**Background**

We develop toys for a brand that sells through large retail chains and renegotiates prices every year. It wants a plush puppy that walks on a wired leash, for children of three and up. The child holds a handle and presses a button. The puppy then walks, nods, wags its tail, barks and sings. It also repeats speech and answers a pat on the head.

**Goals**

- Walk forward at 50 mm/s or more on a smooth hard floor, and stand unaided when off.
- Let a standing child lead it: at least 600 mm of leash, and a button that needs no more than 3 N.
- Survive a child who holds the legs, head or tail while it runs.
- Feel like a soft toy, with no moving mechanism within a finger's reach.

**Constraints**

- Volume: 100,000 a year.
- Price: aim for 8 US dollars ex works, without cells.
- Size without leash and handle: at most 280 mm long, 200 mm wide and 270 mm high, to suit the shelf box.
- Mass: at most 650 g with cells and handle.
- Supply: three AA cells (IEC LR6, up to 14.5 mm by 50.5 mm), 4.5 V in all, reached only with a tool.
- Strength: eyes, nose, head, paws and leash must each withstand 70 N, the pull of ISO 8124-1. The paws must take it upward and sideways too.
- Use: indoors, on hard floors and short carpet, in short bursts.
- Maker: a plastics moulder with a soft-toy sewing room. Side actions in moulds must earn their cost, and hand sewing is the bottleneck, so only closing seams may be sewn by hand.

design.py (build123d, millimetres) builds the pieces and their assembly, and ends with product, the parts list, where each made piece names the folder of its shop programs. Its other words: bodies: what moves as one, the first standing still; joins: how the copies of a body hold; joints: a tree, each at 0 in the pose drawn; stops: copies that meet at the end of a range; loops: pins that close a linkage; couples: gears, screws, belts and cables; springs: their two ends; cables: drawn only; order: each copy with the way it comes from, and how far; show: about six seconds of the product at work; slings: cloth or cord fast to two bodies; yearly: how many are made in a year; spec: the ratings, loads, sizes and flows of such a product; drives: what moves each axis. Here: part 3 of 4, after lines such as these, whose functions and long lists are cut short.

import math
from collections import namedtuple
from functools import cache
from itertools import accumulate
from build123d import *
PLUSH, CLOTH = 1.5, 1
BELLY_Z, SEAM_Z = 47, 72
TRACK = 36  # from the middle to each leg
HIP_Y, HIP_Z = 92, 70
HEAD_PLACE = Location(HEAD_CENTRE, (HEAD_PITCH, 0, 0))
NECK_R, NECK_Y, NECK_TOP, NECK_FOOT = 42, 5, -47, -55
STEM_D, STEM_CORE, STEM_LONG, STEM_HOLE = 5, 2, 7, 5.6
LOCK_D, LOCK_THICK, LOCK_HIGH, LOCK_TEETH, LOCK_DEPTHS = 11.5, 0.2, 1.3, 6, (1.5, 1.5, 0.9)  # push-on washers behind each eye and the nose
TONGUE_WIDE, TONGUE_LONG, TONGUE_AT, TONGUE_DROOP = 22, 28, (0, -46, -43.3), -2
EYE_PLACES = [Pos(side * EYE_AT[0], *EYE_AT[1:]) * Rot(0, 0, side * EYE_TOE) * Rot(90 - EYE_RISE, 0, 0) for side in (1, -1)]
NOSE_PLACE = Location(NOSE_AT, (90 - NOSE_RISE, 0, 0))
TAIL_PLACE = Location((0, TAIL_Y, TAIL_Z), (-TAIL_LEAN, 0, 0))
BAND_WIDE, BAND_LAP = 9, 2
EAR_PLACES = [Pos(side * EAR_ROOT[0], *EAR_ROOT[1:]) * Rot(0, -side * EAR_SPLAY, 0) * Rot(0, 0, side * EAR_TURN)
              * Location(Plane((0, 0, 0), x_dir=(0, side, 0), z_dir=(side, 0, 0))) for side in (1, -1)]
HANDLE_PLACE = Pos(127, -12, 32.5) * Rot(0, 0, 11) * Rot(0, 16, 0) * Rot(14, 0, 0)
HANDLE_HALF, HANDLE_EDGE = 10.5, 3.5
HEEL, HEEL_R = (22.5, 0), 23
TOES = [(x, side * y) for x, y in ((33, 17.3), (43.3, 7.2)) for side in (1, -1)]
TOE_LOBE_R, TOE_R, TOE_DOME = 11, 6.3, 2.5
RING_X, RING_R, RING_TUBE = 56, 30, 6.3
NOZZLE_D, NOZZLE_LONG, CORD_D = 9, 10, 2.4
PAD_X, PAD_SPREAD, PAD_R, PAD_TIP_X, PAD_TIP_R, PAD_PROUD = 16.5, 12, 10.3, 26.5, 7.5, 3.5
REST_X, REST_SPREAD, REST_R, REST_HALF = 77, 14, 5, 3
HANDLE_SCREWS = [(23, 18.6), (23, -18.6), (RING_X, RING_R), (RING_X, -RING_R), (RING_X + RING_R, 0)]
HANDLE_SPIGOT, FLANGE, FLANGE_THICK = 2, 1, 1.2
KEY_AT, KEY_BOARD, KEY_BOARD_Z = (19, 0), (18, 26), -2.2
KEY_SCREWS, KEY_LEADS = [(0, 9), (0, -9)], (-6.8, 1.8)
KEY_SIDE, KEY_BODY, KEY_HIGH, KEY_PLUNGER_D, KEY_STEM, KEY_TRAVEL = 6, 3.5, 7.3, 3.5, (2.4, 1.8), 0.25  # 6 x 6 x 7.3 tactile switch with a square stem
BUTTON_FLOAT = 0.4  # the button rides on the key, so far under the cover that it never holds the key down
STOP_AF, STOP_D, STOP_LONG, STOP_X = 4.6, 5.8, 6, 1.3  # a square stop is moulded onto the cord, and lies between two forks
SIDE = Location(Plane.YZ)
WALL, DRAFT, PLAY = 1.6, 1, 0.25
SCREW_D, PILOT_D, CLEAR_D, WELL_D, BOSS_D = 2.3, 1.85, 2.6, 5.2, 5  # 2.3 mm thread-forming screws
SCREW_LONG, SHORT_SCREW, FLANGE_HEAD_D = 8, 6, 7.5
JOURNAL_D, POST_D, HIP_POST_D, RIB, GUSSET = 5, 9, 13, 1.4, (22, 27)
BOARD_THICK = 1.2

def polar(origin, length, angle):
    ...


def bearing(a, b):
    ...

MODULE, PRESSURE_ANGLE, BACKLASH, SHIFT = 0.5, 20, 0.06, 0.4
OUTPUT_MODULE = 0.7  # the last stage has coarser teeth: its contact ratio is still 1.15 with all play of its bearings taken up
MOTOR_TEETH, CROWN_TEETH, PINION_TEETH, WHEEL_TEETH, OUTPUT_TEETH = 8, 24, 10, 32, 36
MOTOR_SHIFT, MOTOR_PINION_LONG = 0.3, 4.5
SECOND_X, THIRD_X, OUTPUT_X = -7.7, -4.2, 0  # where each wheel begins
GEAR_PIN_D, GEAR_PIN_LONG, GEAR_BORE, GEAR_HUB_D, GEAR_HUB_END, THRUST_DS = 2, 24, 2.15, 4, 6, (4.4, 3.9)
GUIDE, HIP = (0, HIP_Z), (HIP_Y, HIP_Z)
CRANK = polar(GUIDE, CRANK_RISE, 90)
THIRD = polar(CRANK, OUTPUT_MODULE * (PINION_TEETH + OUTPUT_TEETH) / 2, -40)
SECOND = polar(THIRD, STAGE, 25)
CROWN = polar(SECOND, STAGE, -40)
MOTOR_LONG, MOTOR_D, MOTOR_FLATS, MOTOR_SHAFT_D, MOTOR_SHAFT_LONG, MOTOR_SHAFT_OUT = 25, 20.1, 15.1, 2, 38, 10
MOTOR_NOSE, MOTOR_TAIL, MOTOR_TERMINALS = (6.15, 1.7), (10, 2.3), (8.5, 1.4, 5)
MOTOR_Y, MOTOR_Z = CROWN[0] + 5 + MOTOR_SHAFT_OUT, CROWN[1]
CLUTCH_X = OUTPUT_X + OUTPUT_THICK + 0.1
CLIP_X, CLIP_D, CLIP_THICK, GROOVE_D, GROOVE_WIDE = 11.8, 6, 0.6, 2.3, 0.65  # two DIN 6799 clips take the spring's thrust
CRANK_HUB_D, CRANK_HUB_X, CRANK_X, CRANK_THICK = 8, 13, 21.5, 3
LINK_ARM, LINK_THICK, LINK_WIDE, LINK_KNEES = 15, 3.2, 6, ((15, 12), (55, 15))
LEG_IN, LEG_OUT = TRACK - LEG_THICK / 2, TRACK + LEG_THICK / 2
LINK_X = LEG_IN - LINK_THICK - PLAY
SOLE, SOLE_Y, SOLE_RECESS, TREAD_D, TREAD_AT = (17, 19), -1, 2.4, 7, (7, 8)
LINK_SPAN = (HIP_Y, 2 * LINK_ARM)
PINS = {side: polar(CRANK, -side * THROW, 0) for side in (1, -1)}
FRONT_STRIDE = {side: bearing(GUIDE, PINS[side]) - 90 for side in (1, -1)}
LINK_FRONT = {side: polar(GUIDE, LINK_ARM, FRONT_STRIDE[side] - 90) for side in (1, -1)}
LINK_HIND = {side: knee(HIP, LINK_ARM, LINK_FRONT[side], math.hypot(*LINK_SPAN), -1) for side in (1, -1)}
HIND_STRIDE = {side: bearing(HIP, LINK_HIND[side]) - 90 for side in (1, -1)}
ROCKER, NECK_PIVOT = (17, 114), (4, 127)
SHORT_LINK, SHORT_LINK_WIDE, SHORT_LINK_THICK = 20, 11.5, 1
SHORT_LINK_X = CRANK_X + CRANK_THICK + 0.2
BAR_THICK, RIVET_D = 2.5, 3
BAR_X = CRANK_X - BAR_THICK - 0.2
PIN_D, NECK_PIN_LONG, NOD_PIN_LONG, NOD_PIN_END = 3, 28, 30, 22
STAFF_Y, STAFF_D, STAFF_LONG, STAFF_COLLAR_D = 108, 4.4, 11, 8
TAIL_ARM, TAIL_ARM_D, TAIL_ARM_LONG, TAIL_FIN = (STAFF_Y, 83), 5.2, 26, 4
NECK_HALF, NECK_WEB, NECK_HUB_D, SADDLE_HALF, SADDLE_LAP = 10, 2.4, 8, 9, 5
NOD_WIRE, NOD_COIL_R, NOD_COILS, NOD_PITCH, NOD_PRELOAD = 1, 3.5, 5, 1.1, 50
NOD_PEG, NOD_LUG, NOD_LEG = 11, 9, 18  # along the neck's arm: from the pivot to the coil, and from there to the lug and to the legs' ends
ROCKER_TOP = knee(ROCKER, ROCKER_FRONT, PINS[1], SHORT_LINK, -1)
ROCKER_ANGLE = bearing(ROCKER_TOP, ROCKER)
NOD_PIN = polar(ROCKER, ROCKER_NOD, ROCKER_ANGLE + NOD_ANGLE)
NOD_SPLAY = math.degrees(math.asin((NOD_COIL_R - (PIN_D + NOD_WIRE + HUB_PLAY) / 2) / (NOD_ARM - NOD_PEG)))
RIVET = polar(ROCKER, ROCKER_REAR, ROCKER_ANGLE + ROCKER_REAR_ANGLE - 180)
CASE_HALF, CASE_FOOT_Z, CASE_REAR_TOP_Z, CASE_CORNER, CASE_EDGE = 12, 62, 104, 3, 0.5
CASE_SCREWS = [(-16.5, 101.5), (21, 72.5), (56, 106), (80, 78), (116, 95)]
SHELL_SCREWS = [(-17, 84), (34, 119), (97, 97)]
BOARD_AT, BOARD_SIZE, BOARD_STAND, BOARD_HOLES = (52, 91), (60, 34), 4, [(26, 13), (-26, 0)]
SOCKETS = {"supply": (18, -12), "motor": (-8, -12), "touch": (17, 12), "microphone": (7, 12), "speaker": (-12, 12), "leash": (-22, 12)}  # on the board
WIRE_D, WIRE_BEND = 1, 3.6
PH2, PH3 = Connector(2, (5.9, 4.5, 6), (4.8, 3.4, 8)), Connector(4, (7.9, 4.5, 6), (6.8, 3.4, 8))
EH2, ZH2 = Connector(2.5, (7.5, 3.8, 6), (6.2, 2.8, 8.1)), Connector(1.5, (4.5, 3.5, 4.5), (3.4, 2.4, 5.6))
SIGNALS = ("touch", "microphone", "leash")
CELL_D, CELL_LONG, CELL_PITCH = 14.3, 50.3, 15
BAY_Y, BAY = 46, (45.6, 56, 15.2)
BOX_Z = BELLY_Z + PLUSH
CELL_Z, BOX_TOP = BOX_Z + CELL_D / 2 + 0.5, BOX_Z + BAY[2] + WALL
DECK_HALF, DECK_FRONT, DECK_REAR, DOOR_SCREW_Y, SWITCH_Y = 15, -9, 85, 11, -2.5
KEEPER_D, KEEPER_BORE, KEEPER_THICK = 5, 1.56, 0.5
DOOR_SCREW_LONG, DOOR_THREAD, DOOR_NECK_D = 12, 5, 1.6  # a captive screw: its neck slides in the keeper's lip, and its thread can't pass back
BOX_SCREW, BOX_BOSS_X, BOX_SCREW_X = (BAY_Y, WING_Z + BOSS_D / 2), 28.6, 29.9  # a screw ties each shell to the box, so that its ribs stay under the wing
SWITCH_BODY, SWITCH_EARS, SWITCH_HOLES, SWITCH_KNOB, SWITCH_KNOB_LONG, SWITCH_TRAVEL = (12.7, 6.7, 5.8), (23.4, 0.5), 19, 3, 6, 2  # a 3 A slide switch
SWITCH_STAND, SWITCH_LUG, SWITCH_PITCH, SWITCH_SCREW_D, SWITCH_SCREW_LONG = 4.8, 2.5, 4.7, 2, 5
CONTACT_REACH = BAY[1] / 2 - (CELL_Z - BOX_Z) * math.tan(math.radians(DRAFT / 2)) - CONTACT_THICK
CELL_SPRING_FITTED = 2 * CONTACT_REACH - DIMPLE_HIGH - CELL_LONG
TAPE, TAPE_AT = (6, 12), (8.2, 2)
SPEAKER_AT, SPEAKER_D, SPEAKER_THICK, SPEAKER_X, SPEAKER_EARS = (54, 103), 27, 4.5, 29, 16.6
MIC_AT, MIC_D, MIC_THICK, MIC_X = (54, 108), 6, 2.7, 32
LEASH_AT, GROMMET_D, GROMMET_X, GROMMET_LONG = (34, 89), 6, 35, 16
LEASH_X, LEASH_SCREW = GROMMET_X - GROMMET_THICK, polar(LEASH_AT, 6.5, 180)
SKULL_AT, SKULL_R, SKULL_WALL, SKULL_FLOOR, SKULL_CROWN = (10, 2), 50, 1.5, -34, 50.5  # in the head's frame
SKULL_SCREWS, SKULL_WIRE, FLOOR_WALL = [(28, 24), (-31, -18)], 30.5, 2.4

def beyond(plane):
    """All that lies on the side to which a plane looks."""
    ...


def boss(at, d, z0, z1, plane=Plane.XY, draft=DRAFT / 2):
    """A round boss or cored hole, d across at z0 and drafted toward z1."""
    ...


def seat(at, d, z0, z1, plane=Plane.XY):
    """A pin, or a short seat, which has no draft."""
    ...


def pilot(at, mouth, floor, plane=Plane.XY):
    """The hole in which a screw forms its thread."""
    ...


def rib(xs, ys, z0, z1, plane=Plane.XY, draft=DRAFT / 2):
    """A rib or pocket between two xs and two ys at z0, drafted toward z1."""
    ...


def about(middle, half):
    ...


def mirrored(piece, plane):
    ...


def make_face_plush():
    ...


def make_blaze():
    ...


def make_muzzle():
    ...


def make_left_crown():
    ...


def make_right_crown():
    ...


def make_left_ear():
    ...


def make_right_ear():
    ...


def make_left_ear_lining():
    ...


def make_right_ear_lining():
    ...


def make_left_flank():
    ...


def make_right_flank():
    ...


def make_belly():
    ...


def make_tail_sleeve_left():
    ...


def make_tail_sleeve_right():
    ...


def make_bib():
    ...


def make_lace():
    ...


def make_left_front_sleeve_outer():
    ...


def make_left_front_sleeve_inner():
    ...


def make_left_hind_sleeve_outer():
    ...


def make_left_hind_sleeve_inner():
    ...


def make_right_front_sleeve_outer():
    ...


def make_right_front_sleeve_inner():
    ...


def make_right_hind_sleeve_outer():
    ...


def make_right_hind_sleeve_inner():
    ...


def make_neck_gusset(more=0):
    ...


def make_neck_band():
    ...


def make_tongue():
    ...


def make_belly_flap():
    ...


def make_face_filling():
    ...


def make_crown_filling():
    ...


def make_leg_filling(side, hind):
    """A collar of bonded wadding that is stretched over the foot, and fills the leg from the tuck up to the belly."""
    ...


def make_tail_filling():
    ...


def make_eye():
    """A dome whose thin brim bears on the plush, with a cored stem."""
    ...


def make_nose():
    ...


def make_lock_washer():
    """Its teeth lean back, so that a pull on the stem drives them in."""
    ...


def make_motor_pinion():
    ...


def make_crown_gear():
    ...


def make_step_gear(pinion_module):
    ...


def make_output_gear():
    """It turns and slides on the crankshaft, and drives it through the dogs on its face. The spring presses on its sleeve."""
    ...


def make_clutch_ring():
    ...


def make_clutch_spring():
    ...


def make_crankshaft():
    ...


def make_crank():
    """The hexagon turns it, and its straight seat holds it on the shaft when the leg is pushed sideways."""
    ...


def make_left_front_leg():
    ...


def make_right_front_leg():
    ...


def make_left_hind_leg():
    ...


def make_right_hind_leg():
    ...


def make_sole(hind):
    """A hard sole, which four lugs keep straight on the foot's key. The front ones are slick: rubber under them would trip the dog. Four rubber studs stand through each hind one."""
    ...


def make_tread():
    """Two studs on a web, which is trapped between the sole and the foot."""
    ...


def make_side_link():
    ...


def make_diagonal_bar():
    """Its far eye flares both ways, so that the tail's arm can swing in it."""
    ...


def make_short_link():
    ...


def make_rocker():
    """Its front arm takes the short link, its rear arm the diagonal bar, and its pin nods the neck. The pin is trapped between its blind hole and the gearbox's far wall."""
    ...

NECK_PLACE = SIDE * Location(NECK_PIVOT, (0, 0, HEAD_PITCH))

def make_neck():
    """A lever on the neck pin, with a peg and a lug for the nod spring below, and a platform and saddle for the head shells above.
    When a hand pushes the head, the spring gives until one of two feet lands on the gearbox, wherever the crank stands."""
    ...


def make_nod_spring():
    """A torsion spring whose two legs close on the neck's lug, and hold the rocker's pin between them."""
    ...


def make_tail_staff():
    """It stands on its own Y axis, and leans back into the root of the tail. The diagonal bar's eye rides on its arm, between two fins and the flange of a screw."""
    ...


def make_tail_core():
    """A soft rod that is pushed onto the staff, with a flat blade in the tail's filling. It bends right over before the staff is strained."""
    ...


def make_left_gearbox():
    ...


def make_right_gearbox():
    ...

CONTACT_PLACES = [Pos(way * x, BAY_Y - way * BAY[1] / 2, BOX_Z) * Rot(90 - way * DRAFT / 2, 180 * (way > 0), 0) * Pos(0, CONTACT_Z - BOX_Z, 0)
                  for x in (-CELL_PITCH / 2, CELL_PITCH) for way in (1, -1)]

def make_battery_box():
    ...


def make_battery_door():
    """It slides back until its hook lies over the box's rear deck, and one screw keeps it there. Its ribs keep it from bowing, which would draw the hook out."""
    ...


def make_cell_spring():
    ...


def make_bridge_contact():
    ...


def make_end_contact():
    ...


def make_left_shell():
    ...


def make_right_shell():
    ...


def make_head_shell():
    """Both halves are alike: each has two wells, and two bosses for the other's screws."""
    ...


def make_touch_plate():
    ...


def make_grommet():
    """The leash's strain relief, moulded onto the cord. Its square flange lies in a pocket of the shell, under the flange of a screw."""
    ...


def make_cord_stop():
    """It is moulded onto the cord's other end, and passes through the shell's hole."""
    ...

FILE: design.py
# ================================================================ the handle
def handle_body(less):
    """The upper half of the handle, or of the room in it."""
    lobes = []
    for at, r in [(HEEL, HEEL_R)] + [(toe, TOE_LOBE_R) for toe in TOES]:
        lobe = boss(at, 2 * (r - less), 0, HANDLE_HALF - less, draft=2 * DRAFT)
        lobes.append(lobe.fillet(HANDLE_EDGE - less, lobe.edges().group_by(Axis.Z)[-1]))
    with BuildPart() as half:
        with Locations((RING_X, 0)):
            Torus(RING_R, RING_TUBE - less, rotation=(0, 0, 180))
        add(seat((0, 0), CORD_D + 0.1, -NOZZLE_LONG - 1, 3, Plane.YZ) if less else seat((0, 0), NOZZLE_D, -NOZZLE_LONG, 3, Plane.YZ))
        if not less:
            fillet(half.edges().group_by(Axis.X)[0], 1)
        split(bisect_by=Plane.XY)
        add(lobes)
    return half.part


def pad_outline(more=0):
    with BuildSketch() as outline:
        with Locations((PAD_X, 0)):
            SlotCenterToCenter(PAD_SPREAD, 2 * PAD_R, 90)
        with Locations((PAD_TIP_X, 0)):
            Circle(PAD_TIP_R)
        fillet([v for v in outline.vertices() if PAD_X + 1 < v.X < PAD_TIP_X + 1 and abs(v.Y) > PAD_SPREAD / 2], 5)
        if more:
            offset(amount=more)
    return outline.sketch


def rest_outline(more=0):
    with BuildSketch() as outline:
        with Locations(*[(REST_X, way * REST_SPREAD / 2) for way in (1, -1)]):
            Circle(REST_R)
        with Locations((REST_X + 1, 0)):
            Rectangle(2 * REST_R - 3.6, REST_SPREAD)
        fillet([v for v in outline.vertices() if abs(v.Y) < REST_SPREAD / 2 - 1], 4)
        if more:
            offset(amount=more)
    return outline.sketch


def rest_window():
    return Solid.extrude(rest_outline(0.15).face(), (0, 0, REST_HALF)) + rib((REST_X, REST_X + REST_R + 1), about(0, REST_SPREAD / 2 + 3), 0, REST_HALF, draft=0)


def handle_half():
    with BuildPart() as half:
        add(handle_body(0))
        add(handle_body(WALL), mode=Mode.SUBTRACT)
        add(rest_window(), mode=Mode.SUBTRACT)
    return half.part


def make_handle_top():
    with BuildPart() as half:
        add([boss(at, BOSS_D - 0.4, -HANDLE_SPIGOT, HANDLE_HALF, draft=-DRAFT / 2) for at in HANDLE_SCREWS])
        add(handle_body(WALL / 2) + beyond(Plane.XY.reverse()), mode=Mode.INTERSECT)
        add(handle_half())
        with BuildSketch(Plane.XY.offset(HANDLE_HALF - WALL)):
            add(pad_outline(0.2))
            with Locations(*TOES):
                Circle(TOE_R + 0.1)
        extrude(amount=WALL, mode=Mode.SUBTRACT)
        add([pilot(at, -HANDLE_SPIGOT, (RING_TUBE if at[0] >= RING_X else HANDLE_HALF) - WALL) for at in HANDLE_SCREWS], mode=Mode.SUBTRACT)
    return half.part


def handle_bottom_upturned():
    posts = [(KEY_AT[0] + x, KEY_AT[1] + y) for x, y in KEY_SCREWS]
    head = HANDLE_SPIGOT + 1.2
    with BuildPart() as half:
        add([boss(at, WELL_D + 2, HANDLE_SPIGOT, HANDLE_HALF, draft=-DRAFT / 2) for at in HANDLE_SCREWS])
        add(handle_body(WALL / 2), mode=Mode.INTERSECT)
        add(handle_half())
        # one fork keeps the cord's stop from turning, and one from being pushed in
        for x, gap in ((STOP_X + STOP_LONG / 2, STOP_AF + 0.1), (STOP_X + STOP_LONG + 0.1, CORD_D)):
            add(rib((x, x + RIB), about(0, STOP_AF / 2 + WALL), HANDLE_HALF - WALL + 0.3, -STOP_AF / 2) - rib((x - 1, x + RIB + 1), about(0, gap / 2), gap / 2, -STOP_AF, draft=-DRAFT / 2))
        # posts for the board, props under the toe pads
        add([boss(at, BOSS_D, HANDLE_HALF - WALL, -KEY_BOARD_Z) for at in posts]
            + [boss(((TOES[k][0] + TOES[k + 2][0]) / 2, (TOES[k][1] + TOES[k + 2][1]) / 2), 3.4, HANDLE_HALF - WALL, WALL + FLANGE_THICK - HANDLE_HALF) for k in (0, 1)])
        add([pilot(at, -KEY_BOARD_Z, HANDLE_HALF - WALL) for at in posts], mode=Mode.SUBTRACT)
        for at in HANDLE_SCREWS:
            add([boss(at, WELL_D - 0.4, head, HANDLE_HALF, draft=-DRAFT / 2), seat(at, CLEAR_D, HANDLE_SPIGOT, head)], mode=Mode.SUBTRACT)
    return half.part


def make_handle_bottom():
    return mirrored(handle_bottom_upturned(), Plane.XY)


def make_paw_button():
    under, top = HANDLE_HALF - WALL - BUTTON_FLOAT, HANDLE_HALF + PAD_PROUD
    with BuildPart() as button:
        extrude(Pos(0, 0, under) * pad_outline(), top - under, (0, 0, 1), taper=DRAFT)
        fillet(button.edges().group_by(Axis.Z)[-1], PAD_PROUD - 0.3)
        extrude(Pos(0, 0, under) * pad_outline(FLANGE), FLANGE_THICK, (0, 0, -1))
        room = Solid.extrude_taper((Pos(0, 0, under - FLANGE_THICK) * pad_outline(-WALL)).face(), (0, 0, top - under + FLANGE_THICK - WALL), DRAFT)
        add(room.fillet(PAD_PROUD - 0.3 - WALL, room.edges().group_by(Axis.Z)[-1]), mode=Mode.SUBTRACT)
        (side, high), tip = KEY_STEM, KEY_BOARD_Z + BOARD_THICK + KEY_HIGH
        add(boss(KEY_AT, BOSS_D + 0.4, top - WALL, tip - high))
        add([rib(*(about(middle, side / 2 - 0.02) for middle in KEY_AT), tip - high, tip, draft=0), boss(KEY_AT, side - 0.1, tip, top - WALL)], mode=Mode.SUBTRACT)
    return button.part


def toe_pad(less):
    under = HANDLE_HALF - WALL - FLANGE_THICK
    r, top = TOE_R - less, HANDLE_HALF + TOE_DOME - less
    with BuildPart() as pad:
        with BuildSketch(Plane.XZ):
            with BuildLine():
                Polyline((0, top), (0, under), (r, under), (r - 0.05, HANDLE_HALF + 0.3 - less / 2))
                TangentArc((0, top), (r - 0.05, HANDLE_HALF + 0.3 - less / 2), tangent=(1, 0))
            make_face()
        revolve(axis=Axis.Z)
    return pad.part


def make_toe_pads():
    """Four domes on one carrier."""
    with BuildPart() as pads:
        with BuildSketch(Plane.XY.offset(HANDLE_HALF - WALL)):
            with Locations(*TOES):
                Circle(TOE_R + FLANGE + 0.2)
        extrude(amount=-FLANGE_THICK)
        with Locations(*TOES):
            add(toe_pad(0))
            add(toe_pad(1.4), mode=Mode.SUBTRACT)
    return pads.part


def make_finger_rest():
    """The ring's screw boss passes through its tail."""
    with BuildPart() as rest:
        extrude(Pos(0, 0, -REST_HALF) * rest_outline(), 2 * REST_HALF, (0, 0, 1))
        fillet(rest.edges().group_by(Axis.Z)[-1], REST_HALF - 0.1)
        with BuildSketch():
            with Locations((RING_X + RING_R - 2, 0)):
                SlotCenterToCenter(4, BOSS_D + 3)
        extrude(amount=0.8, both=True)
        roof = REST_HALF - WALL - 0.2
        add([*(boss((REST_X, y), 2 * (REST_R - WALL), -REST_HALF, roof, draft=DRAFT) for y in about(0, REST_SPREAD / 2)),
             rib(about(REST_X + 1, 1.6), about(0, REST_SPREAD / 2), -REST_HALF, roof, draft=DRAFT)], mode=Mode.SUBTRACT)
        add(seat(HANDLE_SCREWS[-1], BOSS_D - 0.2, -1, 1), mode=Mode.SUBTRACT)
    return rest.part


# ================================================================ boards
def board(size, holes):
    with BuildPart() as bare:
        with BuildSketch():
            RectangleRounded(*size, 2)
            with Locations(*holes):
                Circle(CLEAR_D / 2, mode=Mode.SUBTRACT)
        extrude(amount=BOARD_THICK)
    return bare.part


def make_main_board():
    return board(BOARD_SIZE, BOARD_HOLES)


def make_key_board():
    return board(KEY_BOARD, KEY_SCREWS)


# ================================================================ bought parts
def make_screw(long, d=SCREW_D, flange=0):
    """A thread-forming pan head screw; with a flange it keeps a link on its journal."""
    head_d, rim, high, point = 1.9 * d, 0.48 * d, 0.83 * d, 0.8 * d
    with BuildPart() as screw:
        add([seat((0, 0), head_d, 0, rim), boss((0, 0), head_d, rim, high, draft=43), seat((0, 0), d, 0, point - long), boss((0, 0), d, point - long, -long, draft=26)])
        if flange:
            add(seat((0, 0), flange, 0, 0.6))
        add([rib(about(0, a), about(0, b), high, high - 1, draft=0) for a, b in ((rim, 0.25), (0.25, rim))], mode=Mode.SUBTRACT)
    return screw.part


def make_ring(d, bore_d, thick):
    """A washer or a sleeve."""
    with BuildPart() as ring:
        add(seat((0, 0), d, 0, thick))
        Hole(bore_d / 2)
    return ring.part


def make_clip():
    with BuildPart() as clip:
        add(make_ring(CLIP_D, GROOVE_D, CLIP_THICK))
        add(rib((0, CLIP_D), about(0, 0.42 * GROOVE_D), 0, CLIP_THICK, draft=0), mode=Mode.SUBTRACT)
    return clip.part


def make_tape():
    with BuildPart() as tape:
        Box(*TAPE, PLUSH, align=(Align.CENTER, Align.CENTER, Align.MIN))
    return tape.part


def make_door_screw():
    with BuildPart() as screw:
        add([boss((0, 0), 2 * SCREW_D, 0, -SCREW_D / 2, draft=45), seat((0, 0), DOOR_NECK_D, 0, DOOR_THREAD - DOOR_SCREW_LONG),
             seat((0, 0), SCREW_D, DOOR_THREAD - DOOR_SCREW_LONG, 0.8 - DOOR_SCREW_LONG), boss((0, 0), SCREW_D, 0.8 - DOOR_SCREW_LONG, -DOOR_SCREW_LONG, draft=26)])
        add([rib(about(0, a), about(0, b), 0, -0.8, draft=0) for a, b in ((1.1, 0.25), (0.25, 1.1))], mode=Mode.SUBTRACT)
    return screw.part


def make_pin(d, long):
    with BuildPart() as pin:
        add(seat((0, 0), d, 0, long))
        chamfer(pin.edges().filter_by(GeomType.CIRCLE), d / 10)
    return pin.part


RIVET_GRIP = CRANK_X + CRANK_THICK - BAR_X + 0.3


def make_rivet():
    with BuildPart() as rivet:
        add([seat((0, 0), RIVET_D, 0, -RIVET_GRIP), seat((0, 0), 5.4, 0, 0.5), seat((0, 0), 5.4, -RIVET_GRIP, -RIVET_GRIP - 0.5)])
        Hole(RIVET_D / 2 - 0.3)
    return rivet.part


def make_motor():
    wide, high, long = MOTOR_TERMINALS
    with BuildPart() as can:
        with BuildSketch():
            Circle(MOTOR_D / 2)
            Rectangle(MOTOR_FLATS, MOTOR_D, mode=Mode.INTERSECT)
        extrude(amount=-MOTOR_LONG)
        add([seat((0, 0), MOTOR_NOSE[0], 0, MOTOR_NOSE[1]), seat((0, 0), MOTOR_TAIL[0], -MOTOR_LONG, -MOTOR_LONG - MOTOR_TAIL[1]),
             rib((-MOTOR_FLATS / 2 - high, 0), about(0, wide / 2), -MOTOR_LONG, long - MOTOR_LONG, draft=0)])
        Hole(MOTOR_SHAFT_D / 2 + 0.02)
    return can.part


def make_cell():
    with BuildPart() as cell:
        add(seat((0, 0), CELL_D, 0, CELL_LONG - 1.2))
        chamfer(cell.edges().filter_by(GeomType.CIRCLE), 0.4)
        add(seat((0, 0), 5.1, CELL_LONG - 1.2, CELL_LONG))
    return cell.part


def make_speaker():
    with BuildPart() as speaker:
        add([seat((0, 0), SPEAKER_D, 0, -2), boss((0, 0), SPEAKER_D - 6, -2, -3, draft=70), seat((0, 0), 13, -3, -SPEAKER_THICK)])
        add(boss((0, 0), SPEAKER_D - 3, 0, -1.2, draft=78), mode=Mode.SUBTRACT)
    return speaker.part

def make_microphone():
    with BuildPart() as capsule:
        Cylinder(MIC_D / 2, MIC_THICK, align=(Align.CENTER, Align.CENTER, Align.MIN))
    return capsule.part


def make_switch():
    wide, deep, high = SWITCH_BODY
    with BuildPart() as switch:
        add([rib(about(0, wide / 2), about(0, deep / 2), 0, high, draft=0), *(rib(about(x, 0.4), about(0, 0.2), high, high + SWITCH_LUG, draft=0) for x in (-SWITCH_PITCH, 0, SWITCH_PITCH)),
             rib(about(0, SWITCH_EARS[0] / 2), about(0, deep / 2), 0, SWITCH_EARS[1], draft=0)])
        add([seat((x, 0), SWITCH_SCREW_D + 0.2, 0, high) for x in about(0, SWITCH_HOLES / 2)], mode=Mode.SUBTRACT)
        add(rib(about(0, (SWITCH_KNOB + SWITCH_TRAVEL) / 2), about(0, SWITCH_KNOB / 2 + 0.05), 0, 2, draft=0), mode=Mode.SUBTRACT)
    return switch.part


def make_switch_knob():
    with BuildPart() as knob:
        add(rib(about(0, SWITCH_KNOB / 2), about(0, SWITCH_KNOB / 2), 1.95, -SWITCH_KNOB_LONG, draft=0))
    return knob.part


def make_socket(kind):
    wide, deep, high = kind.socket
    with BuildPart() as socket:
        add(rib(about(0, wide / 2), about(0, deep / 2), 0, high, draft=0))
        add([rib(about(0, kind.plug[0] / 2), about(0, (kind.plug[1] - 0.03) / 2), 1.5, high, draft=0), rib(about(0, 0.6), (0, deep / 2), 2.5, high, draft=0)], mode=Mode.SUBTRACT)
    return socket.part


def make_plug(kind):
    """Its key runs in the socket's slot."""
    wide, deep, high = kind.plug
    with BuildPart() as plug:
        add([rib(about(0, wide / 2), about(0, deep / 2), 1.5, high, draft=0), rib(about(0, kind.socket[0] / 2), about(0, deep / 2), high - 1, high, draft=0),
             rib(about(0, 0.5), (0, kind.socket[1] / 2), 3, high, draft=0)])
        add([seat((x, 0), WIRE_D + 0.2, high, high - 2) for x in about(0, kind.span / 2)], mode=Mode.SUBTRACT)
    return plug.part


def make_key():
    with BuildPart() as key:
        add(rib(about(0, KEY_SIDE / 2), about(0, KEY_SIDE / 2), 0, KEY_BODY, draft=0))
        add(seat((0, 0), KEY_PLUNGER_D + 0.1, KEY_BODY, 1), mode=Mode.SUBTRACT)
    return key.part


def make_key_plunger():
    with BuildPart() as plunger:
        side, high = KEY_STEM
        add([seat((0, 0), KEY_PLUNGER_D, 1 + KEY_TRAVEL, KEY_HIGH - high), rib(about(0, side / 2), about(0, side / 2), KEY_HIGH - high, KEY_HIGH, draft=0)])
    return plunger.part


# ================================================================ assembly
def side_at(x, at, angle=0):
    return SIDE * Location((*at, x), (0, 0, angle))


def facing(side, x, at):
    """The place of something whose Z looks outward on that side."""
    return side_at(side * x, at) * Rot(0, 90 - 90 * side, 0)


def meshed(wheel_at, wheel_angle, wheel_teeth, pinion_at):
    """The angle at which a pinion's teeth stand in the gaps of its wheel."""
    line = bearing(pinion_at, wheel_at)
    return line + (wheel_teeth * (line + 180 - wheel_angle) - 180) / PINION_TEETH


THIRD_ANGLE = meshed(CRANK, 0, OUTPUT_TEETH, THIRD)
SECOND_ANGLE = meshed(THIRD, THIRD_ANGLE, WHEEL_TEETH, SECOND)
CROWN_ANGLE = meshed(SECOND, SECOND_ANGLE, WHEEL_TEETH, CROWN)
MOTOR_PLACE = Location((0, MOTOR_Y, MOTOR_Z), (90, 0, 0))
PINION_ANGLE = -(CROWN_TEETH * CROWN_ANGLE - 180) / MOTOR_TEETH
LEGS = [(side, at, strides[side]) for at, strides in ((GUIDE, FRONT_STRIDE), (HIP, HIND_STRIDE)) for side in (1, -1)]
LEG_PLACES = [side_at(side * TRACK, at, stride) for side, at, stride in LEGS]
PAW_PLACES = [Pos(side * TRACK, *at) * Rot(stride, 0, 0) * Pos(0, 0, -HIP_Z) for side, at, stride in LEGS]
SLEEVE_PLACES = [Pos(side * TRACK, at[0], 0) for side, at, _ in LEGS]
SKULL_PLACES = [HEAD_PLACE * Pos(0, *SKULL_AT) * Rot(0, 0, turn) * SIDE for turn in (0, 180)]
BOARD_PLACE = facing(-1, CASE_HALF + BOARD_STAND, BOARD_AT)
SOCKET_PLACES = {name: BOARD_PLACE * Pos(*at, BOARD_THICK) for name, at in SOCKETS.items()}
KEY_PLACE = HANDLE_PLACE * Pos(*KEY_AT, KEY_BOARD_Z)
SWITCH_PLACE = Pos(0, SWITCH_Y, BOX_Z + SWITCH_STAND)
CELL_SPRING_PLACES = [Location((k * CELL_PITCH, BAY_Y + way * CONTACT_REACH, CELL_Z), (90 * way, 0, 0)) for k, way in ((-1, 1), (0, -1), (1, 1))]
CELL_PLACES = [place * Pos(0, 0, CELL_SPRING_FITTED) for place in CELL_SPRING_PLACES]
NOD_SPRING_PLACE = side_at(NECK_WEB / 2 + NOD_WIRE / 2 + 0.2, NECK_PIVOT, bearing(NECK_PIVOT, NOD_PIN)) * Pos(NOD_PEG, 0, 0) * Rot(0, 0, 90 - NOD_SPLAY)
FLIP = Rot(180, 0, 0)

if __name__ == "__main__":
    screw, short_screw, flange_screw = make_screw(SCREW_LONG), make_screw(SHORT_SCREW), make_screw(SCREW_LONG, flange=FLANGE_HEAD_D)
    crank, side_link, head_shell, cell_spring = make_crank(), make_side_link(), make_head_shell(), make_cell_spring()
    gear_pin, cell, eye, lock_washer = make_pin(GEAR_PIN_D, GEAR_PIN_LONG), make_cell(), make_eye(), make_lock_washer()
    bridge_contact, end_contact, socket, plug = make_bridge_contact(), make_end_contact(), make_socket(PH2), make_plug(PH2)
    clip, tape, switch_screw = make_clip(), make_tape(), make_screw(SWITCH_SCREW_LONG, SWITCH_SCREW_D)
    front_sole, hind_sole, tread = make_sole(hind=False), make_sole(hind=True), make_tread()
    assembly = Compound(children=[
        SIDE * make_left_gearbox(),  # Left gearbox half-1
        SIDE * make_right_gearbox(),  # Right gearbox half-1
        *[facing(-1, WALL, at) * screw for at in CASE_SCREWS],  # Screw
        *[side_at(-GEAR_PIN_LONG / 2, at) * gear_pin for at in (CROWN, SECOND, THIRD)],  # Gear pin
        MOTOR_PLACE * make_motor(),  # Motor-1
        MOTOR_PLACE * Pos(0, 0, MOTOR_SHAFT_OUT - MOTOR_SHAFT_LONG) * make_pin(MOTOR_SHAFT_D, MOTOR_SHAFT_LONG),  # Motor shaft-1
        MOTOR_PLACE * Location((0, 0, MOTOR_SHAFT_OUT - MOTOR_PINION_LONG), (0, 0, PINION_ANGLE)) * make_motor_pinion(),  # Motor pinion-1
        side_at(0, CROWN, CROWN_ANGLE) * make_crown_gear(),  # Crown gear-1
        side_at(SECOND_X, SECOND, SECOND_ANGLE) * make_step_gear(MODULE),  # Second gear-1
        side_at(THIRD_X, THIRD, THIRD_ANGLE) * make_step_gear(OUTPUT_MODULE),  # Third gear-1
        side_at(OUTPUT_X, CRANK) * make_output_gear(),  # Output gear-1
        side_at(CLUTCH_X, CRANK) * make_clutch_ring(),  # Clutch ring-1
        side_at(-CLIP_X, CRANK) * make_clutch_spring(),  # Clutch spring-1
        *[side_at(x, CRANK) * clip for x in (CLIP_X, -CLIP_X - CLIP_THICK)],  # E-clip
        side_at(0, CRANK) * make_crankshaft(),  # Crankshaft-1
        *[facing(side, 0, CRANK) * Rot(0, 0, 180) * crank for side in (1, -1)],  # Crank
        LEG_PLACES[0] * make_left_front_leg(),  # Left front leg-1
        LEG_PLACES[1] * make_right_front_leg(),  # Right front leg-1
        LEG_PLACES[2] * make_left_hind_leg(),  # Left hind leg-1
        LEG_PLACES[3] * make_right_hind_leg(),  # Right hind leg-1
        *[side_at(side * (LINK_X + LINK_THICK / 2) - LINK_THICK / 2, LINK_FRONT[side], bearing(LINK_FRONT[side], LINK_HIND[side]) - bearing((0, 0), LINK_SPAN)) * side_link for side in (1, -1)],  # Side link
        *[facing(side, LEG_OUT + PLAY, at) * flange_screw for side in (1, -1) for at in (PINS[side], GUIDE, HIP)],  # Flange screw
        *[facing(side, LINK_X - PLAY, at) * FLIP * flange_screw for side in (1, -1) for at in (LINK_FRONT[side], LINK_HIND[side])],  # Flange screw
        side_at(CRANK_X, ROCKER, ROCKER_ANGLE) * make_rocker(),  # Rocker-1
        side_at(SHORT_LINK_X, PINS[1], bearing(PINS[1], ROCKER_TOP)) * make_short_link(),  # Short link-1
        *[side_at(x + PLAY, at) * flange_screw for x, at in ((CRANK_X + CRANK_THICK, ROCKER), (SHORT_LINK_X + SHORT_LINK_THICK, ROCKER_TOP))],  # Flange screw
        side_at(NOD_PIN_END - NOD_PIN_LONG, NOD_PIN) * make_pin(PIN_D, NOD_PIN_LONG),  # Nod pin-1
        side_at(BAR_X, RIVET, bearing(RIVET, TAIL_ARM)) * make_diagonal_bar(),  # Diagonal bar-1
        side_at(CRANK_X + CRANK_THICK, RIVET) * make_rivet(),  # Rivet-1
        side_at(0, (STAFF_Y, 0)) * make_tail_staff(),  # Tail staff-1
        TAIL_PLACE * make_tail_core(),  # Tail core-1
        NECK_PLACE * make_neck(),  # Neck-1
        NOD_SPRING_PLACE * make_nod_spring(),  # Nod spring-1
        side_at(-NECK_PIN_LONG / 2, NECK_PIVOT) * make_pin(PIN_D, NECK_PIN_LONG),  # Neck pin-1
        Location() * make_battery_box(),  # Battery box-1
        Location() * make_battery_door(),  # Battery door-1
        Pos(0, DOOR_SCREW_Y, BELLY_Z) * FLIP * make_door_screw(),  # Door screw-1
        Pos(0, DOOR_SCREW_Y, BOX_Z) * make_ring(KEEPER_D, KEEPER_BORE, KEEPER_THICK),  # Screw keeper-1
        *[place * bridge_contact for place in CONTACT_PLACES[:2]],  # Bridge contact
        *[place * end_contact for place in CONTACT_PLACES[2:]],  # End contact
        *[place * cell_spring for place in CELL_SPRING_PLACES],  # Cell spring
        *[place * cell for place in CELL_PLACES],  # Cell
        SWITCH_PLACE * make_switch(),  # Slide switch-1
        SWITCH_PLACE * Pos(SWITCH_TRAVEL / 2, 0, 0) * make_switch_knob(),  # Switch knob-1
        *[SWITCH_PLACE * Pos(x, 0, SWITCH_EARS[1]) * switch_screw for x in about(0, SWITCH_HOLES / 2)],  # Switch screw
        BOARD_PLACE * make_main_board(),  # Main board-1
        *[BOARD_PLACE * Pos(*at, BOARD_THICK) * short_screw for at in BOARD_HOLES],  # Short screw
        *[SOCKET_PLACES[name] * socket for name in SIGNALS],  # Socket
        *[SOCKET_PLACES[name] * plug for name in SIGNALS],  # Plug
        SOCKET_PLACES["supply"] * make_socket(EH2),  # EH socket-1
        SOCKET_PLACES["supply"] * make_plug(EH2),  # EH plug-1
        SOCKET_PLACES["motor"] * make_socket(PH3),  # Three-way socket-1
        SOCKET_PLACES["motor"] * make_plug(PH3),  # Three-way plug-1
        SOCKET_PLACES["speaker"] * make_socket(ZH2),  # ZH socket-1
        SOCKET_PLACES["speaker"] * make_plug(ZH2),  # ZH plug-1
        Location() * make_left_shell(),  # Left shell-1
        Location() * make_right_shell(),  # Right shell-1
        *[facing(side, CASE_HALF + WALL, at) * screw for side in (1, -1) for at in SHELL_SCREWS],  # Screw
        side_at(SPEAKER_X, SPEAKER_AT) * make_speaker(),  # Speaker-1
        *[side_at(SPEAKER_X - 2, polar(SPEAKER_AT, SPEAKER_EARS, angle)) * FLIP * flange_screw for angle in (0, 180)],  # Flange screw
        side_at(-MIC_X, MIC_AT) * make_microphone(),  # Microphone-1
        side_at(GROMMET_X, LEASH_AT, 45) * make_grommet(),  # Grommet-1
        *[place * flange_screw for place in (side_at(LEASH_X, LEASH_SCREW) * FLIP, side_at(TAIL_ARM_LONG, TAIL_ARM))],  # Flange screw
        HANDLE_PLACE * side_at(STOP_X, (0, 0), 45) * make_cord_stop(),  # Cord stop-1
        *[place * head_shell for place in SKULL_PLACES],  # Head shell
        *[place * Pos(*at, WALL) * screw for place in SKULL_PLACES for at in SKULL_SCREWS],  # Screw
        HEAD_PLACE * Pos(0, SKULL_AT[0], SKULL_CROWN) * make_touch_plate(),  # Touch plate-1
        HEAD_PLACE * make_face_filling(),  # Face filling-1
        HEAD_PLACE * make_crown_filling(),  # Crown filling-1
        HEAD_PLACE * make_face_plush(),  # Face-1
        HEAD_PLACE * make_blaze(),  # Blaze-1
        HEAD_PLACE * make_muzzle(),  # Muzzle-1
        HEAD_PLACE * make_left_crown(),  # Left crown-1
        HEAD_PLACE * make_right_crown(),  # Right crown-1
        *[HEAD_PLACE * place * eye for place in EYE_PLACES],  # Eye
        HEAD_PLACE * NOSE_PLACE * make_nose(),  # Nose-1
        *[HEAD_PLACE * place * Pos(0, 0, -depth) * lock_washer for place, depth in zip((*EYE_PLACES, NOSE_PLACE), LOCK_DEPTHS)],  # Lock washer
        HEAD_PLACE * Location(TONGUE_AT, (TONGUE_DROOP, 0, 0)) * make_tongue(),  # Tongue-1
        EAR_PLACES[0] * make_left_ear(),  # Left ear-1
        EAR_PLACES[1] * make_right_ear(),  # Right ear-1
        EAR_PLACES[0] * make_left_ear_lining(),  # Left ear lining-1
        EAR_PLACES[1] * make_right_ear_lining(),  # Right ear lining-1
        HEAD_PLACE * Pos(0, NECK_Y, 0) * make_neck_gusset(),  # Neck gusset-1
        HEAD_PLACE * Pos(0, NECK_Y, NECK_FOOT - BAND_LAP) * make_neck_band(),  # Neck band-1
        Location() * make_left_flank(),  # Left flank-1
        Location() * make_right_flank(),  # Right flank-1
        Location() * make_belly(),  # Belly-1
        Pos(0, 0, BELLY_Z - PLUSH) * make_belly_flap(),  # Belly flap-1
        *[Pos(x, TAPE_AT[1], BELLY_Z) * tape for x in about(0, TAPE_AT[0])],  # Flap tape
        Location() * make_bib(),  # Bib-1
        Location() * make_lace(),  # Lace-1
        SLEEVE_PLACES[0] * make_left_front_sleeve_outer(),  # Left front sleeve outer-1
        SLEEVE_PLACES[0] * make_left_front_sleeve_inner(),  # Left front sleeve inner-1
        SLEEVE_PLACES[1] * make_right_front_sleeve_outer(),  # Right front sleeve outer-1
        SLEEVE_PLACES[1] * make_right_front_sleeve_inner(),  # Right front sleeve inner-1
        SLEEVE_PLACES[2] * make_left_hind_sleeve_outer(),  # Left hind sleeve outer-1
        SLEEVE_PLACES[2] * make_left_hind_sleeve_inner(),  # Left hind sleeve inner-1
        SLEEVE_PLACES[3] * make_right_hind_sleeve_outer(),  # Right hind sleeve outer-1
        SLEEVE_PLACES[3] * make_right_hind_sleeve_inner(),  # Right hind sleeve inner-1
        SLEEVE_PLACES[0] * make_leg_filling(1, hind=False),  # Left front filling-1
        SLEEVE_PLACES[1] * make_leg_filling(-1, hind=False),  # Right front filling-1
        SLEEVE_PLACES[2] * make_leg_filling(1, hind=True),  # Left hind filling-1
        SLEEVE_PLACES[3] * make_leg_filling(-1, hind=True),  # Right hind filling-1
        *[place * front_sole for place in PAW_PLACES[:2]],  # Front sole
        *[place * hind_sole for place in PAW_PLACES[2:]],  # Hind sole
        *[place * Rot(0, 0, turn) * tread for place in PAW_PLACES[2:] for turn in (0, 180)],  # Tread
        *[place * Pos(0, 0, SOLE_RECESS) * FLIP * screw for place in PAW_PLACES],  # Screw
        TAIL_PLACE * make_tail_sleeve_left(),  # Tail sleeve left-1
        TAIL_PLACE * make_tail_sleeve_right(),  # Tail sleeve right-1
        TAIL_PLACE * make_tail_filling(),  # Tail filling-1
        HANDLE_PLACE * make_handle_top(),  # Handle top-1
        HANDLE_PLACE * make_handle_bottom(),  # Handle bottom-1
        HANDLE_PLACE * make_paw_button(),  # Paw button-1
        HANDLE_PLACE * make_toe_pads(),  # Toe pads-1
        HANDLE_PLACE * make_finger_rest(),  # Finger rest-1
        KEY_PLACE * make_key_board(),  # Key board-1
        KEY_PLACE * Pos(0, 0, BOARD_THICK) * make_key(),  # Key-1
        KEY_PLACE * Pos(0, 0, BOARD_THICK) * make_key_plunger(),  # Key plunger-1
        *[KEY_PLACE * Pos(*at, BOARD_THICK) * short_screw for at in KEY_SCREWS],  # Short screw
        *[HANDLE_PLACE * Pos(*at, -HANDLE_SPIGOT - 1.2) * FLIP * short_screw for at in HANDLE_SCREWS],  # Short screw
        *[facing(side, BOX_SCREW_X, BOX_SCREW) * short_screw for side in (1, -1)],  # Short screw
    ])


# ================================================================ the product
WHITE, GREY, DARK_GREY, NAVY, SKY, PINK, CREAM = "#efebea", "#a9a9b6", "#5d606b", "#5558ad", "#2f96d8", "#f4c3cd", "#e9e2c6"
SIDES, X, Y, Z = {1: "Left", -1: "Right"}, (1, 0, 0), (0, 1, 0), (0, 0, 1)
LIMBS = [f"{SIDES[side]} {end}" for end in ("front", "hind") for side in SIDES]
SLEEVES = [[f"{limb} sleeve {half}" for half in ("outer", "inner")] for limb in LIMBS]


def made(names, material, finish, **more):
    return {name: {"folder": name.lower().replace(" ", "_"), "material": material, "finish": finish, **more} for name in names}


def bought(grams, sold_as, material, finish, **more):
    return {name: {"bought": sold_as, "material": material, "finish": finish, "grams": g, **more} for name, g in grams.items()}


def thread(long, threaded):
    return [{"male": True, "d": SCREW_D, "pitch": -1, "from": [0, 0, threaded - long], "to": [0, 0, -long]}]


def copies(name, first, last=None):
    return [f"{name}-{k}" for k in range(first, (last or first) + 1)]


def one(*names):
    return [f"{name}-1" for name in names]


PIECES = {
    **made(["Blaze", "Muzzle", "Neck gusset", "Left flank", "Right flank", "Belly", "Belly flap", "Lace", *sum(SLEEVES, [])], "fabric", f"{WHITE} fabric"),
    **made(["Face", "Left crown", "Right crown", "Left ear", "Right ear", "Tail sleeve left", "Tail sleeve right"], "fabric", f"{GREY} fabric"),
    **made(["Left ear lining", "Right ear lining"], "fabric", f"{DARK_GREY} fabric"),
    **made(["Bib", "Neck band"], "fabric", f"{NAVY} fabric"),
    **made(["Tongue"], "felt", "#d4585e felt"),
    **made(["Eye"], "PS", "#24130e plastic"),
    **made(["Nose"], "ABS", "#141416 plastic"),
    **made(["Left gearbox half", "Right gearbox half", "Neck"], "ABS", f"{CREAM} plastic"),
    **made(["Left shell", "Right shell", "Head shell", "Battery box", "Battery door", *(f"{limb} leg" for limb in LIMBS)], "ABS", "white plastic"),
    **made(["Hind sole"], "ABS", "#e4dfe4 plastic"),
    **made(["Crown gear", "Second gear", "Third gear", "Clutch ring", "Crank", "Side link", "Rocker", "Diagonal bar"], "acetal (POM)", "#f4f2ea plastic"),
    **made(["Motor pinion", "Output gear"], "PA6", f"{CREAM} plastic"),
    **made(["Tail staff"], "PP", "white plastic"),
    **made(["Front sole"], "acetal (POM)", "#e4dfe4 plastic"),
    **made(["Tread", "Tail core"], "TPE", "#e4dfe4 plastic"),
    **made(["Grommet", "Cord stop"], "PVC", f"{SKY} plastic"),  # the soft grade of the cord's sheath, to which they fuse
    **made(["Clutch spring", "Nod spring"], "spring steel", "spring steel"),
    **made(["Cell spring"], "spring steel", "nickel"),
    **made(["Crankshaft"], "steel C45", "steel"),
    **made(["Short link"], "galvanised steel DX51D", "zinc steel"),
    **made(["Bridge contact", "End contact"], "steel DC01", "nickel"),
    **made(["Touch plate"], "brass C260", "brass"),
    **made(["Main board", "Key board"], "FR4", "green"),
    **made(["Handle top", "Handle bottom"], "ABS", f"{SKY} plastic"),
    **made(["Paw button", "Toe pads"], "ABS", f"{PINK} plastic"),
    **made(["Finger rest"], "ABS", "#f6dfe2 plastic"),
    "Screw": {"bought": f"TAPPING {SCREW_D}x{SCREW_LONG}"},
    "Short screw": {"bought": f"TAPPING {SCREW_D}x{SHORT_SCREW}"},
    "Switch screw": {"bought": f"TAPPING {SWITCH_SCREW_D}x{SWITCH_SCREW_LONG}"},
    "E-clip": {"bought": f"DIN6799 {GROOVE_D}"},
    "Gear pin": {"bought": f"ISO2338 {GEAR_PIN_D}x{GEAR_PIN_LONG}"},
    "Neck pin": {"bought": f"ISO2338 {PIN_D}x{NECK_PIN_LONG}"},
    "Nod pin": {"bought": f"ISO2338 {PIN_D}x{NOD_PIN_LONG}"},
    "Cell": {"bought": "CELL AA"},
    **bought({"Flange screw": 0.5}, f"washer head thread-forming screw {SCREW_D} x {SCREW_LONG}", "steel", "zinc steel", threads=thread(SCREW_LONG, SCREW_LONG)),
    **bought({"Door screw": 0.25}, f"captive countersunk thread-forming screw {SCREW_D} x {DOOR_SCREW_LONG}", "steel", "zinc steel", threads=thread(DOOR_SCREW_LONG, DOOR_THREAD)),
    **bought({"Screw keeper": 0.01}, f"retaining washer for {SCREW_D} screws, {KEEPER_D} x {KEEPER_THICK}", "PA6", "white plastic", flexible=True),  # its lip springs over the thread
    **bought({"Lock washer": 0.13}, f"toothed push-on washer for a {STEM_D} mm stem", "spring steel", "zinc steel"),
    **bought({"Flap tape": 0.05}, "hook-and-loop tape, both halves", "fabric", "white fabric"),
    **bought({"Rivet": 0.3}, "hollow rivet 3 x 7", "brass", "brass", set=True),
    **bought({"Motor": 16, "Motor shaft": 1}, "130 brushed DC motor 4.5 V 2 W with a knurled shaft", "steel", "zinc steel"),
    **bought({"Slide switch": 1.8, "Switch knob": 0.1}, "slide switch with mounting ears, 1P2T, 30 V DC 3 A", "PA6", "black plastic"),
    **bought({"Key": 0.25, "Key plunger": 0.05}, "tactile switch 6 x 6 x 7.3, 12 V 50 mA, 1.6 N", "PA6", "black plastic"),
    **bought({"Socket": 0.12}, "JST B2B-PH-K socket, 2 A", "PA6", "white plastic"),
    **bought({"Plug": 0.1}, "JST PHR-2 plug, 2 A", "PA6", "white plastic"),
    **bought({"EH socket": 0.15}, "JST B2B-EH-A socket, 3 A", "PA6", "white plastic"),
    **bought({"EH plug": 0.12}, "JST EHR-2 plug, 3 A", "PA6", "white plastic"),
    **bought({"Three-way socket": 0.17}, "JST B3B-PH-K socket, 2 A", "PA6", "white plastic"),
    **bought({"Three-way plug": 0.13}, "JST PHR-3 plug, 2 A", "PA6", "white plastic"),
    **bought({"ZH socket": 0.07}, "JST B2B-ZR socket, 1 A", "PA6", "white plastic"),
    **bought({"ZH plug": 0.05}, "JST ZHR-2 plug, 1 A", "PA6", "white plastic"),
    **bought({"Speaker": 5}, "speaker 27 mm 16 ohm 0.25 W", "steel", "zinc steel"),
    **bought({"Microphone": 0.3}, "electret microphone 6 x 2.7, 2 V", "aluminium", "aluminium"),  # it gets its 2 V from the 3.3 V rail, through R6
    **bought({"Face filling": 7, "Crown filling": 4, "Tail filling": 0.7}, "polyester fibre filling", "foam", "white felt"),
    **bought({f"{limb} filling": 1.5 for limb in LIMBS}, "bonded polyester wadding", "foam", "white felt"),
}

TREADS = [[], [], copies("Tread", 1, 2), copies("Tread", 3, 4)]
SOLES = copies("Front sole", 1, 2) + copies("Hind sole", 1, 2)
SPRUNG_PLATES = ["End contact-2", *copies("Bridge contact", 1, 2)]
BOARD_SOCKETS, BOARD_PLUGS = (copies(half.capitalize(), 1, 3) + one(*(f"{kind} {half}" for kind in ("EH", "Three-way", "ZH"))) for half in ("socket", "plug"))
LEG_SCREWS = [["Flange screw-7"], ["Flange screw-9"], ["Flange screw-8"], ["Flange screw-10"]]
BODIES = {
    "trunk": one("Left gearbox half", "Right gearbox half"),
    "rotor": one("Motor shaft", "Motor pinion"),
    "crown gear": one("Crown gear"),
    "second gear": one("Second gear"),
    "third gear": one("Third gear"),
    "crank": [*one("Crankshaft", "Output gear", "Clutch ring", "Clutch spring"), *copies("E-clip", 1, 2), *copies("Crank", 1, 2), "Flange screw-1", "Flange screw-4"],
    **{f"{limb.lower()} leg": [*one(f"{limb} leg", f"{limb} filling", *SLEEVES[k]), SOLES[k], *TREADS[k], f"Screw-{k + 16}", *LEG_SCREWS[k]] for k, limb in enumerate(LIMBS)},
    "left link": ["Side link-1"],
    "right link": ["Side link-2"],
    "short link": one("Short link"),
    "rocker": [*one("Rocker", "Nod pin", "Rivet"), "Flange screw-12"],
    "diagonal bar": one("Diagonal bar"),
    "tail": [*one("Tail staff", "Tail core", "Tail sleeve left", "Tail sleeve right", "Tail filling"), "Flange screw-16"],
    "head": [*one("Neck", "Nod spring", "Touch plate", "Face filling", "Crown filling", "Face", "Blaze", "Muzzle", "Left crown", "Right crown", "Nose", "Tongue",
                  "Left ear", "Right ear", "Left ear lining", "Right ear lining", "Neck gusset"),
             *copies("Head shell", 1, 2), *copies("Screw", 12, 15), *copies("Eye", 1, 2), *copies("Lock washer", 1, 3)],
    "switch knob": one("Switch knob"),
    "paw button": one("Paw button", "Key plunger"),
}


def join(kind, name, *others):
    return [[a if a[-1].isdigit() else f"{a}-1" for a in (name, other)] + [kind] for other in others]


JOINS = [
    *join("press", "Right gearbox half", *copies("Gear pin", 1, 3), "Neck pin"),  # the left half's blind holes trap them
    *join("press", "Motor shaft", "Motor pinion"),
    *join("press", "Crankshaft", *copies("Crank", 1, 2)),
    *join("press", "Rocker", "Nod pin"),
    *join("stake", "Rivet", "Rocker"),
    *join("press", "Battery box", *copies("Bridge contact", 1, 2), *copies("End contact", 1, 2)),
    *(pair for k, plate in enumerate(SPRUNG_PLATES, 1) for pair in join("solder", plate, f"Cell spring-{k}")),
    *join("press", "Door screw", "Screw keeper"),
    *join("press", "Tail staff", "Tail core"),
    *(pair for sole, treads in zip(SOLES, TREADS) for pair in join("press", sole, *treads)),
    *(pair for tape in copies("Flap tape", 1, 2) for pair in join("glue", tape, "Battery box") + join("sew", tape, "Belly flap")),
    *join("solder", "Main board", *BOARD_SOCKETS),
    *([socket, plug, "press"] for socket, plug in zip(BOARD_SOCKETS, BOARD_PLUGS)),
    *join("solder", "Key board", "Key"), *join("press", "Paw button", "Key plunger"),
    *join("glue", "Right shell", "Microphone"),
    *join("press", "Left shell", "Grommet"),
    *join("glue", "Head shell-1", "Touch plate"),
    *join("press", "Eye-1", "Lock washer-1"), *join("press", "Eye-2", "Lock washer-2"), *join("press", "Nose", "Lock washer-3"),
    *join("sew", "Face", "Blaze", "Muzzle", "Left crown", "Right crown", "Neck gusset"), *join("sew", "Muzzle", "Tongue"),
    *(pair for side in SIDES.values() for pair in (
        *join("sew", f"{side} crown", "Neck gusset", f"{side} ear"),
        *join("sew", f"{side} ear", f"{side} ear lining"), *join("sew", f"{side} flank", "Belly", "Neck gusset", f"Tail sleeve {side.lower()}"))),
    *join("sew", "Left crown", "Right crown"), *join("sew", "Left flank", "Right flank"), *join("sew", "Tail sleeve left", "Tail sleeve right"),
    *join("sew", "Neck band", "Left flank", "Right flank", "Bib"), *join("sew", "Bib", "Lace"),
    *join("sew", "Belly", "Belly flap"),  # along its rear edge only
    *(pair for limb, (outer, inner) in zip(LIMBS, SLEEVES) for pair in join("sew", outer, inner, f"{limb.split()[0]} flank") + join("sew", "Belly", inner, outer)),
    *join("glue", "Belly", "Battery box"),  # hot glue, all round the window
]
SLINGS = [["Neck gusset-1", "head", "trunk"], *([f"Tail sleeve {side}-1", "tail", "trunk"] for side in ("left", "right")),
          *([f"{half}-1", f"{limb.lower()} leg", "trunk"] for limb, halves in zip(LIMBS, SLEEVES) for half in halves)]


def hinge(name, on, moves, at, axis=X, **more):
    return {"name": name, "type": "hinge", "on": on, "moves": moves, "at": at, "axis": axis, **more}


BAR_MID, LINK_MID = BAR_X + BAR_THICK / 2, LINK_X + LINK_THICK / 2
JOINTS = [
    hinge("crank", "trunk", "crank", (0, *CRANK)),
    *(hinge(f"{name} gear", "trunk", f"{name} gear", (0, *at)) for name, at in (("third", THIRD), ("second", SECOND), ("crown", CROWN))),
    hinge("rotor", "trunk", "rotor", (0, MOTOR_Y, MOTOR_Z), Y),
    *(joint for side, name in ((1, "left"), (-1, "right")) for joint in (
        hinge(f"{name} shoulder", "crank", f"{name} front leg", (side * TRACK, *PINS[side])),
        hinge(f"{name} link", f"{name} front leg", f"{name} link", (side * LINK_MID, *LINK_FRONT[side])),
        hinge(f"{name} hip", "trunk", f"{name} hind leg", (side * TRACK, *HIP)))),
    hinge("short link", "crank", "short link", (SHORT_LINK_X, *PINS[1])),
    hinge("rocker", "trunk", "rocker", (CRANK_X, *ROCKER)),
    hinge("diagonal bar", "rocker", "diagonal bar", (BAR_MID, *RIVET)),
    hinge("nod", "trunk", "head", (0, *NECK_PIVOT)),
    hinge("wag", "trunk", "tail", (0, *TAIL_ARM), Z),
    {"name": "switch", "type": "slide", "on": "trunk", "moves": "switch knob", "at": (0, SWITCH_Y, BOX_Z), "axis": X, "range": [-SWITCH_TRAVEL, 0], "holds_by": one("Switch knob", "Slide switch")},
    {"name": "button", "type": "slide", "on": "trunk", "moves": "paw button", "at": KEY_PLACE.position, "axis": -Plane(KEY_PLACE).z_dir, "range": [0, KEY_TRAVEL], "holds_by": one("Key plunger", "Key")},
]

LOOPS = [
    *(loop for side, name in ((1, "left"), (-1, "right")) for loop in (
        {"between": [f"{name} front leg", "trunk"], "type": "slot", "at": (side * TRACK, *GUIDE), "axis": X, "along": (0, *polar((0, 0), 1, bearing(GUIDE, PINS[side])))},
        {"between": [f"{name} link", f"{name} hind leg"], "at": (side * LINK_MID, *LINK_HIND[side]), "axis": X})),
    {"between": ["short link", "rocker"], "at": (SHORT_LINK_X, *ROCKER_TOP), "axis": X},
    {"between": ["head", "rocker"], "type": "slot", "at": (0, *NOD_PIN), "axis": X, "along": (0, *polar((0, 0), 1, bearing(NECK_PIVOT, NOD_PIN)))},
    {"between": ["tail", "diagonal bar"], "type": "slot", "at": (BAR_MID, *TAIL_ARM), "axis": Z, "along": X},
]
COUPLES = [
    {"follows": "third gear", "drive": "crank", "ratio": -OUTPUT_TEETH / PINION_TEETH, "between": one("Third gear", "Output gear")},
    {"follows": "second gear", "drive": "third gear", "ratio": -WHEEL_TEETH / PINION_TEETH, "between": one("Second gear", "Third gear")},
    {"follows": "crown gear", "drive": "second gear", "ratio": -WHEEL_TEETH / PINION_TEETH, "between": one("Crown gear", "Second gear")},
    {"follows": "rotor", "drive": "crown gear", "ratio": CROWN_TEETH / MOTOR_TEETH, "between": one("Motor pinion", "Crown gear")},
]


# ================================================================ order of assembly
def put(names, way=None, travel=40, **more):
    """A step: the copies, and the side that they come from."""
    names = [name if name[-1].isdigit() or name[0] == "@" else f"{name}-1" for name in ([names] if isinstance(names, str) else names)]
    return {"put": names, **({"from": way, "travel": travel} if way else {}), **more}


def group(name, *steps):
    return {"group": name, "steps": list(steps)}


LEFT, RIGHT, UP, DOWN, BACK, FORE = X, (-1, 0, 0), Z, (0, 0, -1), Y, (0, -1, 0)
HEAD_UP, HEAD_BACK = tuple(Plane(HEAD_PLACE).z_dir), tuple(Plane(HEAD_PLACE).y_dir)
HEAD_FORE, HEAD_DOWN = tuple(-Vector(HEAD_BACK)), tuple(-Vector(HEAD_UP))
HANDLE_UP = tuple(Plane(HANDLE_PLACE).z_dir)
OUTWARD = {1: LEFT, -1: RIGHT}
ORDER = [
    put("Right gearbox half"),
    put([*copies("Gear pin", 1, 3), "Neck pin"], LEFT),
    put("Second gear", LEFT), put("Crown gear", LEFT), put("Third gear", LEFT),
    group("motor", put(["Motor", "Motor shaft"]), put("Motor pinion", FORE, 15)), put("@motor", LEFT),
    put("Neck", LEFT), put("Nod spring", LEFT), put("Tail staff", LEFT),
    group("crankshaft", put("Crankshaft"), put("E-clip-1", FORE, 10), put("Clutch ring", RIGHT), put("Output gear", RIGHT), put("Clutch spring", RIGHT), put("E-clip-2", FORE, 10)),
    put("@crankshaft", LEFT, 50),
    put("Left gearbox half", LEFT), put(copies("Screw", 1, 5), RIGHT, 20), put("Crank-1", LEFT, 20), put("Crank-2", RIGHT, 20),
    group("rocker", put("Rocker"), put("Nod pin", RIGHT), put("Diagonal bar", RIGHT), put("Rivet", LEFT, 15)), put("@rocker", LEFT),
    put("Short link", LEFT, 20), put([*copies("Flange screw", 11, 12), "Flange screw-16"], LEFT, 15),
    group("board", put("Main board"), put(BOARD_SOCKETS, RIGHT, 10)), put("@board", RIGHT, 20), put(copies("Short screw", 1, 2), RIGHT, 15),
    group("battery box", put("Battery box"),
          *(step for k, (plate, way) in enumerate(zip(SPRUNG_PLATES, (FORE, BACK, FORE)), 1) for step in (group(f"contact {k}", put(plate), put(f"Cell spring-{k}", way, 10)), put(f"@contact {k}", DOWN, 25))),
          put("End contact-1", DOWN, 25), put(["Slide switch", "Switch knob"], UP, 15), put(copies("Switch screw", 1, 2), UP, 15)),
    put("@battery box", DOWN, 70), put(["EH plug", "Three-way plug", "Plug-1"], RIGHT, 10),
    *(step for k, side in enumerate(SIDES) for step in (
        group(f"{SIDES[side].lower()} legs", put(f"Side link-{k + 1}"), put([f"{LIMBS[k]} leg", f"{LIMBS[k + 2]} leg"], OUTWARD[side], 30),
              put(LEG_SCREWS[k] + LEG_SCREWS[k + 2], OUTWARD[-side], 15)),
        put(f"@{SIDES[side].lower()} legs", OUTWARD[side], 30), put(copies("Flange screw", 3 * k + 1, 3 * k + 3), OUTWARD[side], 15))),
    group("left shell", put("Left shell"), put(["Speaker", "Grommet"], RIGHT, 50), put(copies("Flange screw", 13, 15), RIGHT, 15)),
    put("@left shell", LEFT, 60), put(["ZH plug", *copies("Plug", 2, 3)], RIGHT, 10),
    group("right shell", put("Right shell"), put("Microphone", LEFT)), put("@right shell", RIGHT, 60),
